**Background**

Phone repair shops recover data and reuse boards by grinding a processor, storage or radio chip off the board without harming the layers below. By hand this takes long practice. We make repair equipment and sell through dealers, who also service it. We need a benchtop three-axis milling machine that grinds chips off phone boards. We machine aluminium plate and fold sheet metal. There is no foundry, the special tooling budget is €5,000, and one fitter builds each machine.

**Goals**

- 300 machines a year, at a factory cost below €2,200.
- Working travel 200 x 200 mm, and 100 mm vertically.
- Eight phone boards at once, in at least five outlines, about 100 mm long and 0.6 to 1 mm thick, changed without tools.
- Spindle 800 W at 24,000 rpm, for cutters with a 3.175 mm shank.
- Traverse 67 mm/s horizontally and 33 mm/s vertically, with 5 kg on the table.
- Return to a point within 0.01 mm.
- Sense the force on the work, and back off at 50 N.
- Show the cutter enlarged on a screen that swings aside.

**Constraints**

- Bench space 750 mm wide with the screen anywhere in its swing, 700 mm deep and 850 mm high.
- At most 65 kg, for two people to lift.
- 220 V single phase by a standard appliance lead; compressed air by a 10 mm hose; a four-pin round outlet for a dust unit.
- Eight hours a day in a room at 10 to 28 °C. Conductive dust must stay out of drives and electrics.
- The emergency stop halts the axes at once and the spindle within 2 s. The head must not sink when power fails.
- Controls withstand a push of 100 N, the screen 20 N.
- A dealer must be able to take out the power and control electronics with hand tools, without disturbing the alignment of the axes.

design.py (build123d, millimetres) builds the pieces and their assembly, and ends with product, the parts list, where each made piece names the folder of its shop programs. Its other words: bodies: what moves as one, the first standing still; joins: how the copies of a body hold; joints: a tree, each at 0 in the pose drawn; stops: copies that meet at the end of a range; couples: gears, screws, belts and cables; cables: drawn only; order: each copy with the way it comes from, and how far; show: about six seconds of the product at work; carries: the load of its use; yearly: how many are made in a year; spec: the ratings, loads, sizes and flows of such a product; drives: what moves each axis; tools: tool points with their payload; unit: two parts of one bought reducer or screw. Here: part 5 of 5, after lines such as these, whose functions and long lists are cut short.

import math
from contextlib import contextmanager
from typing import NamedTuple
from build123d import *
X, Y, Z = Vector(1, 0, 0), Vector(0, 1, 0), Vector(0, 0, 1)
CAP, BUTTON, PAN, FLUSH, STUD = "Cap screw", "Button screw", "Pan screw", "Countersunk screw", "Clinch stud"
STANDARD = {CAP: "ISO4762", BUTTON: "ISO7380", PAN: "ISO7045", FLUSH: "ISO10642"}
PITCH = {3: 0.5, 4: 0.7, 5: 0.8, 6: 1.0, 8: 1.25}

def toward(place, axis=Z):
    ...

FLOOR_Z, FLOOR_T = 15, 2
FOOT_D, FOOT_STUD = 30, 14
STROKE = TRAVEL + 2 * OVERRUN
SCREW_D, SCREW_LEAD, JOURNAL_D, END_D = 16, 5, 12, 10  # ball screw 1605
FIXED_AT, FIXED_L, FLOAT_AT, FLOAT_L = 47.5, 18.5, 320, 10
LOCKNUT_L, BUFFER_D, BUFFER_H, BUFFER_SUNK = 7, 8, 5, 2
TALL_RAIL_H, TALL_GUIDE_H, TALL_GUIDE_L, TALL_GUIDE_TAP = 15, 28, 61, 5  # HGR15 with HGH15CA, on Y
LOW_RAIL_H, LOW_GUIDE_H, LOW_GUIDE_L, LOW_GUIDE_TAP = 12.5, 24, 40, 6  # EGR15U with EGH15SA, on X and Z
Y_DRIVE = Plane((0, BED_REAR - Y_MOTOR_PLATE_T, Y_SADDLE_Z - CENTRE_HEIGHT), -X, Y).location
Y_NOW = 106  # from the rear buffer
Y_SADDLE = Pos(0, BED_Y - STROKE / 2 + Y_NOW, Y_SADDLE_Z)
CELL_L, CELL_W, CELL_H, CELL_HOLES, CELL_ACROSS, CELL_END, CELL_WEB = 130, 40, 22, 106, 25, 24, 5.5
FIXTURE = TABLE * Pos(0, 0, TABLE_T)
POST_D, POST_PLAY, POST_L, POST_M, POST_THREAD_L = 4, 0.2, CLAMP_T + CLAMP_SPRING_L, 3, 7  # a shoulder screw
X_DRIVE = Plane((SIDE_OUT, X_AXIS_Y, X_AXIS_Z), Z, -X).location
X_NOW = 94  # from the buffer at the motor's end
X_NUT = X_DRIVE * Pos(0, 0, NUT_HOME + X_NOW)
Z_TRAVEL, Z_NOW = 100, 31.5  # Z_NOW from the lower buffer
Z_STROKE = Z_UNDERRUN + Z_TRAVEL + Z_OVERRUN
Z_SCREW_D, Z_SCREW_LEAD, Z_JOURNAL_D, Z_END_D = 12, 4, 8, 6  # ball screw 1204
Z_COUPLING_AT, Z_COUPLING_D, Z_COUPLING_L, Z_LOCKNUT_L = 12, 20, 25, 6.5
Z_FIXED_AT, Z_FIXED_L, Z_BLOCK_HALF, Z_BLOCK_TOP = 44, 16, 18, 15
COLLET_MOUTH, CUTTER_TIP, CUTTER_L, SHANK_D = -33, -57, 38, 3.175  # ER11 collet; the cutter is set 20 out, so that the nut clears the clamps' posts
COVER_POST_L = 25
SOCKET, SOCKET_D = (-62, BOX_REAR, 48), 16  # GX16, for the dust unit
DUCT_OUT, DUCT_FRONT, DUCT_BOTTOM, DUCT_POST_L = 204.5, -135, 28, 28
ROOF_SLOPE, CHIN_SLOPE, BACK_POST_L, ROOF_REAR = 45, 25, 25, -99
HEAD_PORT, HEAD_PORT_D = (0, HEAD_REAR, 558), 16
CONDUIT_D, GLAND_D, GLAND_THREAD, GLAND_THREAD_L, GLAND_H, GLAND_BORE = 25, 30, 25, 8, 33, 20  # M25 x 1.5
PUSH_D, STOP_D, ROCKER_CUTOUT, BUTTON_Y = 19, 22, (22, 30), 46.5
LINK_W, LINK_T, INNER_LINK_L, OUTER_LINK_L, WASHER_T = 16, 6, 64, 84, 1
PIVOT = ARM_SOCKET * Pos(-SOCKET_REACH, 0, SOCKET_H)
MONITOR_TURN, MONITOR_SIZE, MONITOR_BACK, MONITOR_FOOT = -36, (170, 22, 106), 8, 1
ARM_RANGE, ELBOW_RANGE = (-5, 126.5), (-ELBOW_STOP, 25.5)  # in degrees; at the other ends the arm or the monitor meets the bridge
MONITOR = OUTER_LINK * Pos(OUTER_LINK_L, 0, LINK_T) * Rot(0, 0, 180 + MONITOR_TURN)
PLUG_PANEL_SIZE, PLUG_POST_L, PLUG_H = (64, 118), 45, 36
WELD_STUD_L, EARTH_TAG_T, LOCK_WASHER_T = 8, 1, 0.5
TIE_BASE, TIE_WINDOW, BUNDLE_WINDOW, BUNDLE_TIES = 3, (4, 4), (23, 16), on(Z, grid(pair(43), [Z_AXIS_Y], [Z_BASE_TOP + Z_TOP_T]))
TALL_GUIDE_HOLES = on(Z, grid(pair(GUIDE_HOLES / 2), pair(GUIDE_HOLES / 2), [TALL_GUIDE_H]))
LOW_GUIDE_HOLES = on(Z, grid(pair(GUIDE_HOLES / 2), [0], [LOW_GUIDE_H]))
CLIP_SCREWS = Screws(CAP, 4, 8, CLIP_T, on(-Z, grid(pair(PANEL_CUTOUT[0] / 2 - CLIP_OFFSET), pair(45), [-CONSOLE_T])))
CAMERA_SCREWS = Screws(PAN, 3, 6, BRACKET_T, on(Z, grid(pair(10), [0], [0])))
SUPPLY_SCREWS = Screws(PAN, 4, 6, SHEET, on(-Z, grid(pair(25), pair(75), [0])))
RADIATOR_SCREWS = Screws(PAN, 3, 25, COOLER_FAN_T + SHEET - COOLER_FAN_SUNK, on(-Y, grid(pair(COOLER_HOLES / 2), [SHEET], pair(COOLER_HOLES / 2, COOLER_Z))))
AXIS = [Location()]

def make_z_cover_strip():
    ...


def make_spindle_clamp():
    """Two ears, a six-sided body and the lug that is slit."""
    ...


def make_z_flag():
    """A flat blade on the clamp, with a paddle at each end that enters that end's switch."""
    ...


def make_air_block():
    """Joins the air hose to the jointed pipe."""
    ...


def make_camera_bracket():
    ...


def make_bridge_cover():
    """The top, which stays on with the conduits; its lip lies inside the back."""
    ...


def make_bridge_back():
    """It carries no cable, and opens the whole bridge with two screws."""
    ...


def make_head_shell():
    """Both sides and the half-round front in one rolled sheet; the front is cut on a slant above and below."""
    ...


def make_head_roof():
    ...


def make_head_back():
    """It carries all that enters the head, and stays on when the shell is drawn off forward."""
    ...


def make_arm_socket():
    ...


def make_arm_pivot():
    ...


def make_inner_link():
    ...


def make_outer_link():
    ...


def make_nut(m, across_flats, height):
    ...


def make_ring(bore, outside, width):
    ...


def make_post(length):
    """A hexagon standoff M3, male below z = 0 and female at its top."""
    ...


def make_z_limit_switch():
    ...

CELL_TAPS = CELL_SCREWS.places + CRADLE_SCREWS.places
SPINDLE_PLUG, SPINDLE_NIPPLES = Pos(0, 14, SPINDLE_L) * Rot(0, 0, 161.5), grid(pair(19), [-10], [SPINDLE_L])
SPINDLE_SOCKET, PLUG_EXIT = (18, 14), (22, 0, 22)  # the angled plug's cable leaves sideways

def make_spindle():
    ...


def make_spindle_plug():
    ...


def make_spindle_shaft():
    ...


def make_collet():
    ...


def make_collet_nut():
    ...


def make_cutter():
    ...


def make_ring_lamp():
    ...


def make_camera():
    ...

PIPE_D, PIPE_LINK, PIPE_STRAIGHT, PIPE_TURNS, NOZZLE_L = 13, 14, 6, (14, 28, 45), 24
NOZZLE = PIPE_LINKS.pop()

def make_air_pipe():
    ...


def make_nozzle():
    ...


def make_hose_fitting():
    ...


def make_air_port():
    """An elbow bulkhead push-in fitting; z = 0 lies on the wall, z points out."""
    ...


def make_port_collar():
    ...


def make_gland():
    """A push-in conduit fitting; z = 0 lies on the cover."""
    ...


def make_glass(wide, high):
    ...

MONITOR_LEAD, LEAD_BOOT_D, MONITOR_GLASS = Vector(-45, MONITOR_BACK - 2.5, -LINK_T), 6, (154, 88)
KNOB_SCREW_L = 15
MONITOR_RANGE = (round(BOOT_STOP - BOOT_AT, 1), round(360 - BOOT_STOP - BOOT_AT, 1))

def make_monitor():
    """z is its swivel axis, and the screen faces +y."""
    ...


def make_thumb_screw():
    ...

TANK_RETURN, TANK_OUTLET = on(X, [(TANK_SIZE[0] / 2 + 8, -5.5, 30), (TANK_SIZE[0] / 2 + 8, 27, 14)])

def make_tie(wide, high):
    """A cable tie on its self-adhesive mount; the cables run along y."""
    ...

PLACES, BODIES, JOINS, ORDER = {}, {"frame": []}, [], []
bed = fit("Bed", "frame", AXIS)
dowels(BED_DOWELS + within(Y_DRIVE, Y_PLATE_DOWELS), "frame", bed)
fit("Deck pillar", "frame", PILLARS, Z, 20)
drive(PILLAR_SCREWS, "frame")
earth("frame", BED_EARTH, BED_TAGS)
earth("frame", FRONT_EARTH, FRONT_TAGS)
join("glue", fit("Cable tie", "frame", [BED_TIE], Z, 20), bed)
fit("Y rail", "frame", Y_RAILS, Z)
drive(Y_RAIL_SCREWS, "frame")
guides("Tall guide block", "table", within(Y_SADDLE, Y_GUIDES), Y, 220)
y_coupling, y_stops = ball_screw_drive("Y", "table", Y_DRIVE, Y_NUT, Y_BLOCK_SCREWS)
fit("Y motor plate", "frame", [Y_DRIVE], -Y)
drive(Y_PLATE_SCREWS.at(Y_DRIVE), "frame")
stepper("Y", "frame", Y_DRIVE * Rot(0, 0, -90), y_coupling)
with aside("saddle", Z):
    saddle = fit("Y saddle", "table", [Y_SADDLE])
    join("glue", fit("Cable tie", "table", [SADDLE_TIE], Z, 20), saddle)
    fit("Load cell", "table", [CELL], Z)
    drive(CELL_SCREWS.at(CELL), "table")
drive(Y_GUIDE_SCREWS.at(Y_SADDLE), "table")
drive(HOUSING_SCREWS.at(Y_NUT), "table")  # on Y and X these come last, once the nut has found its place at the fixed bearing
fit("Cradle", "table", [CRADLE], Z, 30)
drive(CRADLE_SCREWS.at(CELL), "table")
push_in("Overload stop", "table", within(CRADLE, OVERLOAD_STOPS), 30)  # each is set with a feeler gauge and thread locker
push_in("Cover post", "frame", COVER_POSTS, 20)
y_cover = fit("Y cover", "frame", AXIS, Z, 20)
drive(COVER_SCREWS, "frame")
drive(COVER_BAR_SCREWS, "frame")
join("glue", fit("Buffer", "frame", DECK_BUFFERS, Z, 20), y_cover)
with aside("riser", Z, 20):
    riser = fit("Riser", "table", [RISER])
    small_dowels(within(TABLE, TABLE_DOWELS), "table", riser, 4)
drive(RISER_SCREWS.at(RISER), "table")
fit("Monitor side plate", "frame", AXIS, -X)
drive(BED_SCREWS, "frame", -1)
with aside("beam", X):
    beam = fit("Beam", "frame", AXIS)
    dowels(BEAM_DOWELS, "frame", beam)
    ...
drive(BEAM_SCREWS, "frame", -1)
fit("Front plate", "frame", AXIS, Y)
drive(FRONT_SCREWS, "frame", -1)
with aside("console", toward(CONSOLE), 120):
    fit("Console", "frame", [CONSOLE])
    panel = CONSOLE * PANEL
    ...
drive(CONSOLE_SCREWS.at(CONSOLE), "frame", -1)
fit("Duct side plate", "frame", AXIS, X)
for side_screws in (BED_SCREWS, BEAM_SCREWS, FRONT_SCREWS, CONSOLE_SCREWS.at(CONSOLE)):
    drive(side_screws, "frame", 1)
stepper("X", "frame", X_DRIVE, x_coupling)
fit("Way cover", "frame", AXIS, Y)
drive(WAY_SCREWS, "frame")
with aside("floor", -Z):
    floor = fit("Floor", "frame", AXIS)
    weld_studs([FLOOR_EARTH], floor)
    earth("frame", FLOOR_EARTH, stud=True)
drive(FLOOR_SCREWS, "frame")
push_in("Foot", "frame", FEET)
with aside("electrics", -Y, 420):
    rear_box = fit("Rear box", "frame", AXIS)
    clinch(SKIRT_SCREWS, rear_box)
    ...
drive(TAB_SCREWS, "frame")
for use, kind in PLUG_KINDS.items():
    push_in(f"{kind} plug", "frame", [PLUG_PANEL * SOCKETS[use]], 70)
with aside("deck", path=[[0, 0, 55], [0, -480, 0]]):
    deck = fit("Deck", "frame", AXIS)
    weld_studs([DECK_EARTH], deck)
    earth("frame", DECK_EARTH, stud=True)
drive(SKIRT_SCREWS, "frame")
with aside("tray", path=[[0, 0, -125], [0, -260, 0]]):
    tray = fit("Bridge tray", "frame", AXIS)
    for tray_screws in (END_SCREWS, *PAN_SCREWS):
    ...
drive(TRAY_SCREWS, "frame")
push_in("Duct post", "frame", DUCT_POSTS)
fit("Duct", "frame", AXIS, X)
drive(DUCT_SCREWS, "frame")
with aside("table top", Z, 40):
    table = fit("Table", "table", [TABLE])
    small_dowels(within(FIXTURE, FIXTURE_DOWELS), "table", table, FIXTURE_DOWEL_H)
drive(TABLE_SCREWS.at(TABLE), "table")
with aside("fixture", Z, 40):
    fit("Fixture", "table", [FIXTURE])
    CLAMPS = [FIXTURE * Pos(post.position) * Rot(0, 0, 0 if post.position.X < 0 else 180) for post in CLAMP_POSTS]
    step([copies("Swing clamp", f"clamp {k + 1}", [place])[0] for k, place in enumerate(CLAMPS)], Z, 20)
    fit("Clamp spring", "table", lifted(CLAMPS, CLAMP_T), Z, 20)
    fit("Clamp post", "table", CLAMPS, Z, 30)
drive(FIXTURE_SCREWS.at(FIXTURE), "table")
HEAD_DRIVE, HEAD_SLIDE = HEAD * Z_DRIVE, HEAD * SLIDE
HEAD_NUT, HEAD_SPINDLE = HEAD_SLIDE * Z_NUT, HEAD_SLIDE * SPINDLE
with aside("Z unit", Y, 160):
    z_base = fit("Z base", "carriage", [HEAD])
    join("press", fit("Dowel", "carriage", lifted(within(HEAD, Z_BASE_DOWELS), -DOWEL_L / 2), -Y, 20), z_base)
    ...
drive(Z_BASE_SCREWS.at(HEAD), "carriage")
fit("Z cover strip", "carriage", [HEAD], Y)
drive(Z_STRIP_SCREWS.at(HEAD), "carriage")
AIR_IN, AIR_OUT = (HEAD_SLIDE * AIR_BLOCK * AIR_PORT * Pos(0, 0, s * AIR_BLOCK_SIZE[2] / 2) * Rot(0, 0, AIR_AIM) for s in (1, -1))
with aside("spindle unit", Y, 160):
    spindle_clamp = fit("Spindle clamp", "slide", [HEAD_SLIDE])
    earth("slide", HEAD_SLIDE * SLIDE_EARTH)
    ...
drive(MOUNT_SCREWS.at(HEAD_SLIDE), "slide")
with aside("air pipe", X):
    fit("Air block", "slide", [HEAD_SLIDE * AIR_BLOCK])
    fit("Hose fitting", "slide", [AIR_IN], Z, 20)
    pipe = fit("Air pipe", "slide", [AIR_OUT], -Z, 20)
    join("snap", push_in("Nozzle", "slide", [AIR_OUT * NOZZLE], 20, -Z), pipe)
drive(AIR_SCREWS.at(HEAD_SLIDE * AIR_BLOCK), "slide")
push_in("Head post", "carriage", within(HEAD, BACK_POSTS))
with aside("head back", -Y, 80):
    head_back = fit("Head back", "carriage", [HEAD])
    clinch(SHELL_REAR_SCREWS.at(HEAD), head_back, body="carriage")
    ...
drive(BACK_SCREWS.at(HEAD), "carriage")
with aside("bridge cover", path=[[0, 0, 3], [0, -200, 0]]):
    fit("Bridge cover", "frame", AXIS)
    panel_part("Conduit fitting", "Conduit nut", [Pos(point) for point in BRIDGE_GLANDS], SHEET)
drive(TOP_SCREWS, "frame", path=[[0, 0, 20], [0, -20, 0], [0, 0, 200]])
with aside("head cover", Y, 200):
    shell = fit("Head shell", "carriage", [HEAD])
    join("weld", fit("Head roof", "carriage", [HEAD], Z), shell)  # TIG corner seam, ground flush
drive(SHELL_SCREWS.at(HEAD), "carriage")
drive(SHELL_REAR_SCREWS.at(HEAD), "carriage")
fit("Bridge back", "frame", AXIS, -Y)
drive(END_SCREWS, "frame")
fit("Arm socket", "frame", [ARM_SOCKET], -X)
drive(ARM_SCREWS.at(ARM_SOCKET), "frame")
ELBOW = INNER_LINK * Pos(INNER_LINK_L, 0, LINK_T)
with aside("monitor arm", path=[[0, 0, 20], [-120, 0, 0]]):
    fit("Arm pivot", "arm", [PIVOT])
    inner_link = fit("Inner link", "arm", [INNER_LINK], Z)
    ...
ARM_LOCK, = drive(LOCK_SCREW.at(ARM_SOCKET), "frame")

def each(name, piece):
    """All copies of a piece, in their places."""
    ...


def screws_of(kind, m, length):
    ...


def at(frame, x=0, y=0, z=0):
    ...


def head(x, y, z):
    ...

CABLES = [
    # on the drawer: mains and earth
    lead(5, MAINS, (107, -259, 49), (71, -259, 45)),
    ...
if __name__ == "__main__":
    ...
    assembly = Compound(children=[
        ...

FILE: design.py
        *each("Bundle tie", make_tie(*BUNDLE_WINDOW)),  # Bundle tie
        *each("Z limit switch", make_z_limit_switch()),  # Z limit switch
        *each("Camera bracket", make_camera_bracket()),  # Camera bracket
        *each("Camera", make_camera()),  # Camera
        *each("Z cover strip", make_z_cover_strip()),  # Z cover strip
        *each("Spindle clamp", make_spindle_clamp()),  # Spindle clamp
        *each("Spindle", make_spindle()),  # Spindle
        *each("Spindle plug", make_spindle_plug()),  # Spindle plug
        *each("Spindle shaft", make_spindle_shaft()),  # Spindle shaft
        *each("Ring lamp", make_ring_lamp()),  # Ring lamp
        *each("Collet", make_collet()),  # Collet
        *each("Collet nut", make_collet_nut()),  # Collet nut
        *each("Cutter", make_cutter()),  # Cutter
        *each("Z flag", make_z_flag()),  # Z flag
        *each("Air block", make_air_block()),  # Air block
        *each("Hose fitting", make_hose_fitting()),  # Hose fitting
        *each("Air pipe", make_air_pipe()),  # Air pipe
        *each("Nozzle", make_nozzle()),  # Nozzle
        *each("Head post", make_post(BACK_POST_L)),  # Head post
        *each("Head shell", make_head_shell()),  # Head shell
        *each("Head roof", make_head_roof()),  # Head roof
        *each("Conduit fitting", make_gland()),  # Conduit fitting
        *each("Conduit nut", make_nut(GLAND_THREAD, 29, 5)),  # Conduit nut
        *each("Head back", make_head_back()),  # Head back
        *each("Air port", make_air_port()),  # Air port
        *each("Port collar", make_port_collar()),  # Port collar
        *each("Bridge cover", make_bridge_cover()),  # Bridge cover
        *each("Bridge back", make_bridge_back()),  # Bridge back
        *each("Arm socket", make_arm_socket()),  # Arm socket
        *each("Arm pivot", make_arm_pivot()),  # Arm pivot
        *each("Inner link", make_inner_link()),  # Inner link
        *each("Nylon washer", make_ring(5.3, 10, WASHER_T)),  # Nylon washer
        *each("Outer link", make_outer_link()),  # Outer link
        *each("Monitor", make_monitor()),  # Monitor
        *each("Monitor glass", make_glass(*MONITOR_GLASS)),  # Monitor glass
        *each("Thumb screw", make_thumb_screw()),  # Thumb screw

        *screws_of(BUTTON, 3, 8),  # Button screw M3x8
        *screws_of(BUTTON, 4, 10),  # Button screw M4x10
        *screws_of(BUTTON, 5, 12),  # Button screw M5x12
        *screws_of(BUTTON, 5, 20),  # Button screw M5x20
        *screws_of(CAP, 3, 8),  # Cap screw M3x8
        *screws_of(CAP, 3, 16),  # Cap screw M3x16
        *screws_of(CAP, 4, 8),  # Cap screw M4x8
        *screws_of(CAP, 4, 10),  # Cap screw M4x10
        *screws_of(CAP, 4, 12),  # Cap screw M4x12
        *screws_of(CAP, 4, 16),  # Cap screw M4x16
        *screws_of(CAP, 4, 20),  # Cap screw M4x20
        *screws_of(CAP, 4, 25),  # Cap screw M4x25
        *screws_of(CAP, 5, 16),  # Cap screw M5x16
        *screws_of(CAP, 5, 25),  # Cap screw M5x25
        *screws_of(CAP, 6, 25),  # Cap screw M6x25
        *screws_of(FLUSH, 3, 8),  # Countersunk screw M3x8
        *screws_of(FLUSH, 5, 12),  # Countersunk screw M5x12
        *screws_of(FLUSH, 6, 16),  # Countersunk screw M6x16
        *screws_of(PAN, 3, 5),  # Pan screw M3x5
        *screws_of(PAN, 3, 6),  # Pan screw M3x6
        *screws_of(PAN, 3, 8),  # Pan screw M3x8
        *screws_of(PAN, 3, 16),  # Pan screw M3x16
        *screws_of(PAN, 3, 25),  # Pan screw M3x25
        *screws_of(PAN, 4, 6),  # Pan screw M4x6
        *screws_of(PAN, 4, 8),  # Pan screw M4x8
        *screws_of(PAN, 4, 10),  # Pan screw M4x10
        *screws_of(PAN, 4, 25),  # Pan screw M4x25
    ])


def made(material, finish, *names):
    return {name: {"folder": name.lower().replace(" ", "_"), "material": material, "finish": finish} for name in names}


def bought(name, what, finish, material, grams, threads=None):
    return {name: {"bought": what, "finish": finish, "material": material, "grams": grams, **({"threads": threads} if threads else {})}}


def thread(male, d, pitch, start, end, places=AXIS):
    return [{"male": male, "d": d, "pitch": pitch, "from": list((place * Pos(0, 0, start)).position), "to": list((place * Pos(0, 0, end)).position)} for place in places]


def tapped(places, m, depth):
    return thread(False, m, PITCH[m], 0, -depth, places)


def post(name, length):
    threads = thread(True, 3, PITCH[3], 0, -6) + thread(False, 3, PITCH[3], length, length - 7)
    return bought(name, f"hexagon standoff M3 x {length}, male and female", "brass", "brass", 6, threads)


def connector(kind, rating):
    collar = 2.5, 8
    return {**bought(f"{kind} socket", f"keyed round socket 16, {rating}", "nickel", "zinc", 12, thread(True, SOCKET_D, 1, 0, -12) + thread(True, SOCKET_D, 1, *collar)),
            **bought(f"{kind} plug", f"keyed round plug 16, {rating}", "nickel", "zinc", 18, thread(False, SOCKET_D, 1, *collar))}


def rings(name, what, grams=None):
    rest = lambda share: {"finish": "steel", "material": "bearing steel 100Cr6", "grams": round(grams * share)} if grams else {}
    return {f"{name} {ring} ring": {"bought": what, **rest(share)} for ring, share in (("inner", 0.3), ("outer", 0.7))}


def slide_joint(name, parent, child, at, axis, low, travel):
    return {"name": name, "type": "slide", "on": parent, "moves": child, "at": list(at.position), "axis": list(axis), "range": [low, low + travel]}


def hinge_joint(name, parent, child, at, **more):
    return {"name": name, "type": "hinge", "on": parent, "moves": child, "at": list(at.position), "axis": list(toward(at)), **more}


ALUMINIUM, STEEL = "aluminium 6061-T6", "steel DC01"
BLUE, WHITE, GREY, BARE, ZINC, BLACK = "#086be6 paint", "#d8d9d4 paint", "#d2d2d5 paint", "aluminium", "zinc steel", "black plastic"
STEPPER = "stepper motor NEMA 23, 57 x 76, 1.8 deg, 3 A, 1.8 N m"
BALL_SCREW, Z_BALL_SCREW = "ball screw 1605 C7 with preloaded nut SFU1605, ends machined", "ball screw 1204 C7 with preloaded nut SFU1204, ends machined"
SPINDLE_UNIT = "water-cooled spindle motor 65 x 158, 220 V 400 Hz 800 W, 24000 rpm, ER11"
TOUCH, SCREEN = "touch panel 7 inch with SD card slot, 24 V 6 W", "monitor 7 inch, 12 V 6 W"
AIR_BULKHEAD = "elbow bulkhead push-in fitting, 10 mm hose to 6 mm, M16 x 1"

product = {
    "name": "Benchtop IC chip grinding machine",
    "yearly": 300,
    "pieces": {
        **made(ALUMINIUM, GREY, "Duct side plate", "Monitor side plate", "Console", "Front plate"),
        **made(ALUMINIUM, BARE, "Beam", "X saddle", "Table", "Z base", "Z motor plate", "Z foot plate", "Z bearing block", "Z slide",
               "Spindle clamp", "Air block", "Deck pillar", "Arm socket", "Arm pivot", "Inner link", "Outer link"),
        **made(ALUMINIUM, "black anodised aluminium", "Bed", "Fixed block", "Floating block", "Nut housing", "Y motor plate", "Y saddle", "Cradle", "Riser"),
        **made(ALUMINIUM, "#dcab68 anodised aluminium", "Fixture"),
        **made(STEEL, BLUE, "Floor", "Rear box", "Bridge tray", "Bridge cover", "Bridge back", "Duct", "Head shell", "Head roof", "Head back", "Way cover", "Filter cover"),
        **made(STEEL, WHITE, "Deck"),
        **made(STEEL, GREY, "Stop plate", "Switch plate"),
        **made(STEEL, "black paint", "Y cover"),
        **made("galvanised steel DX51D", ZINC, "Drawer", "Plug panel"),
        **made(STEEL, ZINC, "Bearing cap", "Z bearing cap", "Limit flag", "Z flag", "Z cover strip", "Panel clip", "Camera bracket", "Radiator bracket"),
        **made("acetal (POM)", BLACK, "Swing clamp", "Drip pan"),
        **made("spring steel", "blackened steel", "Clamp spring"),
        **made("FR4", "green plastic", "Control board"),

        **bought("Y rail", "profile rail HGR15 x 340", "steel", "bearing steel 100Cr6", 490),
        **bought("X rail", "profile rail EGR15U x 312", "steel", "bearing steel 100Cr6", 390),
        **bought("Z rail", "profile rail EGR15U x 194", "steel", "bearing steel 100Cr6", 243),
        **bought("Tall guide block", "linear ball guide block HGH15CA with wipers", "steel", "bearing steel 100Cr6", 180, tapped(TALL_GUIDE_HOLES, 4, TALL_GUIDE_TAP)),
        **bought("Low guide block", "linear ball guide block EGH15SA with wipers", "steel", "bearing steel 100Cr6", 90, tapped(LOW_GUIDE_HOLES, 4, LOW_GUIDE_TAP)),
        **bought("Ball screw", BALL_SCREW, "steel", "bearing steel 100Cr6", 440, thread(True, JOURNAL_D, 1, FIXED_AT - LOCKNUT_L, FIXED_AT + 1)),
        **bought("Ball nut", BALL_SCREW, "steel", "bearing steel 100Cr6", 190),
        **bought("Z ball screw", Z_BALL_SCREW, "steel", "bearing steel 100Cr6", 140, thread(True, Z_JOURNAL_D, 1, Z_FIXED_AT - Z_LOCKNUT_L, Z_FIXED_AT + 1)),
        **bought("Z ball nut", Z_BALL_SCREW, "steel", "bearing steel 100Cr6", 110),
        **rings("Bearing 7001", "angular contact ball bearing 7001 2RS, 12 x 28 x 8", 22), **rings("Bearing 6000", "BEARING 6000"),
        **rings("Bearing 708", "angular contact ball bearing 708 2RS, 8 x 22 x 7", 12), **rings("Bearing 626", "BEARING 626"),
        **bought("Locknut M12", "bearing locknut M12 x 1", "blackened steel", "steel C45", 15, thread(False, JOURNAL_D, 1, 0, -LOCKNUT_L)),
        **bought("Locknut M8", "bearing locknut M8 x 1", "blackened steel", "steel C45", 7, thread(False, Z_JOURNAL_D, 1, 0, -Z_LOCKNUT_L)),
        **bought("Coupling", "jaw coupling with clamp hubs, 25 x 30, bores 8 and 10", BARE, ALUMINIUM, 32),
        **bought("Z coupling", "jaw coupling with clamp hubs, 20 x 25, bores 8 and 6", BARE, ALUMINIUM, 17),
        **bought("Stepper", STEPPER, "black paint", "steel", 820), **bought("Stepper rotor", STEPPER, "steel", "steel", 280),
        **bought("Limit switch", "slotted photoelectric switch, close-mounting, 24 V NPN", BLACK, "PC", 5),
        **bought("Z limit switch", "slotted photoelectric switch with ears, 24 V NPN", BLACK, "PC", 3),
        **bought("Load cell", "single-point load cell 200 kg, 130 x 40 x 22", "black anodised aluminium", ALUMINIUM, 270, tapped(CELL_TAPS, 6, CELL_H)),
        **bought("Spindle", SPINDLE_UNIT, "stainless steel", "stainless steel 304", 2100,
                 thread(True, SPINDLE_SOCKET[0], 1, 6, SPINDLE_SOCKET[1], [SPINDLE_PLUG])),
        **bought("Spindle plug", "angled round plug, 4 poles, 500 V 10 A", "nickel", "zinc", 35, thread(False, SPINDLE_SOCKET[0], 1, 6, SPINDLE_SOCKET[1])),
        **bought("Spindle shaft", SPINDLE_UNIT, "steel", "alloy steel 42CrMo4", 600, thread(True, 14, 0.75, COLLET_MOUTH, COLLET_MOUTH + 10)),
        **bought("Collet", "spring collet ER11, 3.175", "steel", "spring steel", 7),
        **bought("Collet nut", "collet nut ER11 A, M14 x 0.75", "blackened steel", "alloy steel 42CrMo4", 12, thread(False, 14, 0.75, -1.5, 8)),
        **bought("Cutter", "carbide end mill 1 x 3.175 x 38", "steel", "carbide", 2),
        **bought("Ring lamp", "LED ring lamp 12 V 2 W, clamps on 40", BLACK, ALUMINIUM, 35),
        **bought("Camera", "microscope camera 12 x, 12 V 1 W", BLACK, ALUMINIUM, 70, tapped(CAMERA_SCREWS.places, 3, 6)),
        **bought("Air pipe", "jointed air pipe 1/4 inch, M8", "#23233a plastic", "acetal (POM)", 18, thread(True, 8, 1.25, 0, 8)),
        **bought("Nozzle", "round nozzle for a jointed pipe, 3 mm", "#e8920c plastic", "acetal (POM)", 2),
        **bought("Hose fitting", "push-in fitting for 6 mm hose, M8", "nickel", "brass", 9, thread(True, 8, 1.25, 0, -7)),
        **bought("Air port", AIR_BULKHEAD, "nickel", "brass", 45, thread(True, HEAD_PORT_D, 1, 0, -10)),
        **bought("Port collar", AIR_BULKHEAD, "#1d4fb0 plastic", "acetal (POM)", 1),
        **bought("Conduit fitting", "push-in fitting for corrugated conduit AD25, M25 x 1.5", BLACK, "PA6", 14, thread(True, GLAND_THREAD, 1.5, 0, -GLAND_THREAD_L)),
        **bought("Conduit nut", "locknut M25 x 1.5", BLACK, "PA6", 3, thread(False, GLAND_THREAD, 1.5, 0, 5)),
        **bought("Base fan", "fan 60 x 15, 24 V 2 W", BLACK, "PBT-GF30", 45), **bought("Radiator fan", "fan 92 x 25, 24 V 4 W", BLACK, "PBT-GF30", 110),
        **bought("Fan guard", "plastic finger guard 60", BLACK, "PA6 V0", 4),
        **bought("Filter mat", "filter mat 60 x 60 x 4, corners cut out", "white plastic", "PP", 1),
        **bought("Dust unit socket", "round socket GX16, 4 pins", "nickel", "zinc", 12, thread(True, SOCKET_D, 1, 0, -12)),
        **connector("Mains", "4 poles, touch-proof, 250 V 10 A"), **connector("Motor", "4 poles, 125 V 7 A"),
        **connector("Signal", "12 poles, 50 V 2 A, one of each of four key positions"),
        **bought("Socket nut", "panel nut M16 x 1", "nickel", "brass", 3, thread(False, SOCKET_D, 1, 0, 3)),
        **bought("Mains inlet", "mains inlet IEC 60320 C14 with flange, 250 V 10 A", BLACK, "PA6 V0", 14),
        **bought("Touch panel", TOUCH, BLACK, "ABS V0", 480, tapped(CLIP_SCREWS.places, 4, 8)), **bought("Touch glass", TOUCH, "#101820 plastic", "glass", 45),
        **bought("Push button", "push button 19 mm, two contacts, 24 V 2 A", "stainless steel", "stainless steel 304", 22, thread(True, PUSH_D, 1, 0, -20)),
        **bought("Button nut", "panel nut M19 x 1", "nickel", "brass", 4, thread(False, PUSH_D, 1, 0, 3)),
        **bought("Emergency stop", "emergency stop button 22 mm, two break contacts, 250 V 5 A", "#e02430 plastic", "PC", 45, thread(True, STOP_D, 1, 0, -18)),
        **bought("Stop nut", "panel nut M22 x 1", BLACK, "PA6", 3, thread(False, STOP_D, 1, 0, 4)),
        **bought("Mains switch", "two-pole rocker switch with thermal circuit breaker as fuse, 250 V 10 A", "#c0281e plastic", "PA6 V0", 20),
        **bought("Monitor", SCREEN, "#38383c plastic", "ABS", 300, thread(False, 5, PITCH[5], 0, 12)), **bought("Monitor glass", SCREEN, "#101820 plastic", "glass", 35),
        **bought("Thumb screw", "star knob screw M5 x 15", BLACK, "steel", 9, thread(True, 5, PITCH[5], 0, -KNOB_SCREW_L)),
        **bought("Power supply", "enclosed power supply 230 V to 24 V 350 W, fused", BARE, ALUMINIUM, 760, tapped(SUPPLY_SCREWS.places, 4, 6)),
        **bought("Inverter", "spindle inverter 230 V 1.5 kW 400 Hz with safe torque off, 72 x 142 x 130", "dark grey plastic", "ABS V0", 1200),
        **bought("Mains filter", "mains filter 250 V 10 A", "nickel", "steel", 110),
        **bought("Stop relay", "safety relay 24 V 4 W, two channels, monitored reset, three instant and two delayed contacts 6 A", "yellow plastic", "PA6 V0", 380),
        **bought("Stepper driver", "stepper driver DM542, 20 to 50 V, 4.2 A", "black paint", ALUMINIUM, 230),
        **bought("Pump and tank", "coolant tank 0.7 l with pump, 24 V 8 W", "#e8e8e0 plastic", "PP", 420, thread(False, 10, 1, 0, -8, [TANK_RETURN])),
        **bought("Flow switch", "flow switch M10 x 1 with a 50 C break contact, 24 V 0.5 A", BLACK, "PP", 20, thread(True, 10, 1, 0, -7)),
        **bought("Radiator", "water radiator 92 x 45", "black paint", ALUMINIUM, 340, tapped(RADIATOR_SCREWS.places, 3, 6)),
        **bought("Junction block", "terminal block, 14 ways, 300 V 6 A", "#2e8b47 plastic", "PA6 V0", 16),
        **bought("Grommet", "cable grommet 5 x 9", "black rubber", "rubber", 0.3),
        **bought("Edge strip", "edge protection clip strip for sheet of 1 to 2", "black rubber", "rubber", 0.8),
        **bought("Cable tie", "cable tie on a self-adhesive mount 13 x 13", "white plastic", "PA6", 0.8),
        **bought("Bundle tie", "cable tie on a self-adhesive mount 23 x 13", "white plastic", "PA6", 1.5),
        **bought("Earth tag", "ring terminal M4", "tin", "copper", 1),
        **bought("Lock washer", "toothed lock washer DIN 6798 A, M4", ZINC, "spring steel", 0.1),
        **bought("Weld stud", "weld stud M4 x 8, unplated", "steel", "mild steel S235", 0.8, thread(True, 4, PITCH[4], 0, WELD_STUD_L)),
        **bought("Clamp post", "shoulder screw 4 x 14, M3", "blackened steel", "alloy steel 42CrMo4", 2.6, thread(True, POST_M, PITCH[POST_M], 0, -POST_THREAD_L)),
        **bought("Foot", "levelling foot 30 with stud M6", "black rubber", "steel", 22, thread(True, 6, PITCH[6], 2 - FOOT_STUD, FLOOR_T)),
        **post("Duct post", DUCT_POST_L), **post("Head post", BACK_POST_L), **post("Cover post", COVER_POST_L), **post("Panel post", PLUG_POST_L),
        "Clinch standoff": {"bought": "STANDOFF M3x8"}, "Buffer": {"bought": "FOOT 8x5"}, "Dowel": {"bought": "ISO2338 6x16"}, "Small dowel": {"bought": "ISO2338 4x10"},
        "Clinch nut": {"bought": "CLINCH M3"}, "Clinch stud M3": {"bought": "STUD M3x10"}, "Clinch stud M4": {"bought": "STUD M4x12"},
        "Lock nut M3": {"bought": "ISO10511 M3"}, "Lock nut M4": {"bought": "ISO10511 M4"},
        "E-clip": {"bought": "DIN6799 7"}, "Z E-clip": {"bought": "DIN6799 4"},
        "Nut M4": {"bought": "ISO4032 M4"}, "Nylon washer": {"bought": "NYLON M5"}, "Overload stop": {"bought": "ISO4026 M5x20"},
        **{name: {"bought": f"{standard} {name.split()[-1]}", "finish": "blackened steel" if kind == CAP else ZINC}
           for kind, standard in STANDARD.items() for name in PLACES if name.startswith(kind)},
    },
    "bodies": BODIES,
    "joins": JOINS,
    "joints": [
        slide_joint("Y", "frame", "table", Y_SADDLE, Y, -Y_NOW, STROKE),
        slide_joint("X", "frame", "carriage", X_NUT, X, X_NOW - STROKE, STROKE),
        slide_joint("Z", "carriage", "slide", HEAD_NUT, Z, -Z_NOW, Z_STROKE),
        hinge_joint("spindle", "slide", "spindle", HEAD_SPINDLE),
        hinge_joint("Y screw", "frame", "Y screw", Y_DRIVE),
        hinge_joint("X screw", "frame", "X screw", X_DRIVE),
        hinge_joint("Z screw", "carriage", "Z screw", HEAD_DRIVE),
        hinge_joint("arm", "frame", "arm", PIVOT, range=list(ARM_RANGE), holds_by=[ARM_LOCK, "Arm pivot-1"]),
        hinge_joint("elbow", "arm", "forearm", ELBOW, range=list(ELBOW_RANGE), holds_by=[ELBOW_PIN, "Outer link-1"]),
        hinge_joint("monitor", "forearm", "monitor", MONITOR, range=list(MONITOR_RANGE), holds_by=["Thumb screw-1", "Outer link-1"]),
        # Each clamp also rises on its post, by 0.2 to 0.6 on a board and by 3 when it is lifted
        *[hinge_joint(f"clamp {k}", "table", f"clamp {k}", place, holds_by=[f"Clamp spring-{k}", f"Swing clamp-{k}"]) for k, place in enumerate(CLAMPS, 1)],
    ],
    "stops": [
        {"joint": "Y", "at": -Y_NOW, "between": ["Nut housing-1", y_stops[0]]},
        {"joint": "Y", "at": STROKE - Y_NOW, "between": ["Ball nut-1", y_stops[1]]},
        {"joint": "X", "at": X_NOW, "between": ["Nut housing-2", x_stops[0]]},
        {"joint": "X", "at": X_NOW - STROKE, "between": ["Ball nut-2", x_stops[1]]},
        # The lower switch trips as the cutter comes level with the fixture's top, 0.2 under the face of the thinnest board; the buffer lies 0.5 further.
        {"joint": "Z", "at": -Z_NOW, "between": ["Z slide-1", z_stops[0]]},
        {"joint": "Z", "at": Z_STROKE - Z_NOW, "between": ["Z slide-1", z_stops[1]]},
        {"joint": "arm", "at": ARM_RANGE[0], "between": ["Inner link-1", "Bridge tray-1"]},
        {"joint": "arm", "at": ARM_RANGE[1], "between": ["Thumb screw-1", "Bridge tray-1"]},
        {"joint": "elbow", "at": ELBOW_RANGE[0], "between": ["Outer link-1", ELBOW_STOP_PIN]},
        {"joint": "elbow", "at": ELBOW_RANGE[1], "between": ["Monitor-1", "Bridge tray-1"]},
        *[{"joint": "monitor", "at": end, "between": ["Monitor-1", "Outer link-1"]} for end in MONITOR_RANGE],
    ],
    "couples": [  # right-hand screws, in degrees a millimetre
        {"follows": "Y screw", "drive": "Y", "ratio": -360 / SCREW_LEAD, "between": ["Ball screw-1", "Ball nut-1"], "unit": True},
        {"follows": "X screw", "drive": "X", "ratio": 360 / SCREW_LEAD, "between": ["Ball screw-2", "Ball nut-2"], "unit": True},
        {"follows": "Z screw", "drive": "Z", "ratio": 360 / Z_SCREW_LEAD, "between": ["Z ball screw-1", "Z ball nut-1"], "unit": True},
    ],
    "drives": [  # a stepper gives 0.45 N m at its rapid speed and 1.2 N m when slow; the screws pass on 90 %
        {"joint": "Y", "by": ["Stepper-1", "Stepper rotor-1"], "rated": 500, "peak": 1350, "speed": 67},
        {"joint": "X", "by": ["Stepper-2", "Stepper rotor-2"], "rated": 500, "peak": 1350, "speed": 67},
        {"joint": "Z", "by": ["Stepper-3", "Stepper rotor-3"], "rated": 630, "peak": 1690, "speed": 33},
        {"joint": "spindle", "by": ["Spindle-1", "Spindle shaft-1"], "rated": 0.32, "peak": 0.45, "speed": 24000 * 6},
    ],
    "tools": [{"on": "Table-1", "at": list(FIXTURE.position), "payload_kg": 5},
              {"on": "Cutter-1", "at": list((HEAD_SPINDLE * Pos(0, 0, CUTTER_TIP)).position), "payload_kg": 0}],
    "cables": CABLES,
    "order": ORDER,
    "show": [
        {"move": {"Y": 90, "Z": 50, "X": -70, "monitor": -MONITOR_TURN}, "seconds": 1.2},
        {"move": {"clamp 8": 90}, "seconds": 0.3},
        {"move": {"clamp 8": 0}, "seconds": 0.3},
        {"move": {"Y": -40, "X": 60, "spindle": 720}, "seconds": 1.2},
        {"move": {"Y": 47, "X": 5, "Z": 0, "spindle": 1440}, "seconds": 0.7},
        {"move": {"Z": -30.5, "spindle": 2160}, "seconds": 0.6},
        *[{"move": {"X": x, "Y": y, "spindle": 2520 + 360 * k}, "seconds": 0.25, "steady": True} for k, (x, y) in enumerate(((5, 55), (8, 55), (8, 47), (11, 47), (11, 55)))],
        {"move": {"Z": 0, "spindle": 4320}, "seconds": 0.4},
        {"move": {"X": 0, "Y": 0, "monitor": 0}, "seconds": 0.4},
    ],
    "carries": [{"on": ["Fixture-1"], "newtons": 50}],
    "spec": {"grams": 58000, "volts": 220, "watts": 1200, "mates": [["Y motor plate-1", "NEMA 23"], ["Z motor plate-1", "NEMA 23"]],
             "flows": [{"of": "air", "bar": 2, "in": list(head(HEAD_PORT[0], HEAD_PORT[1] - 18, HEAD_PORT[2])), "out": list(at(AIR_OUT * NOZZLE, z=2 - NOZZLE_L)), "bore": 3}]},
}
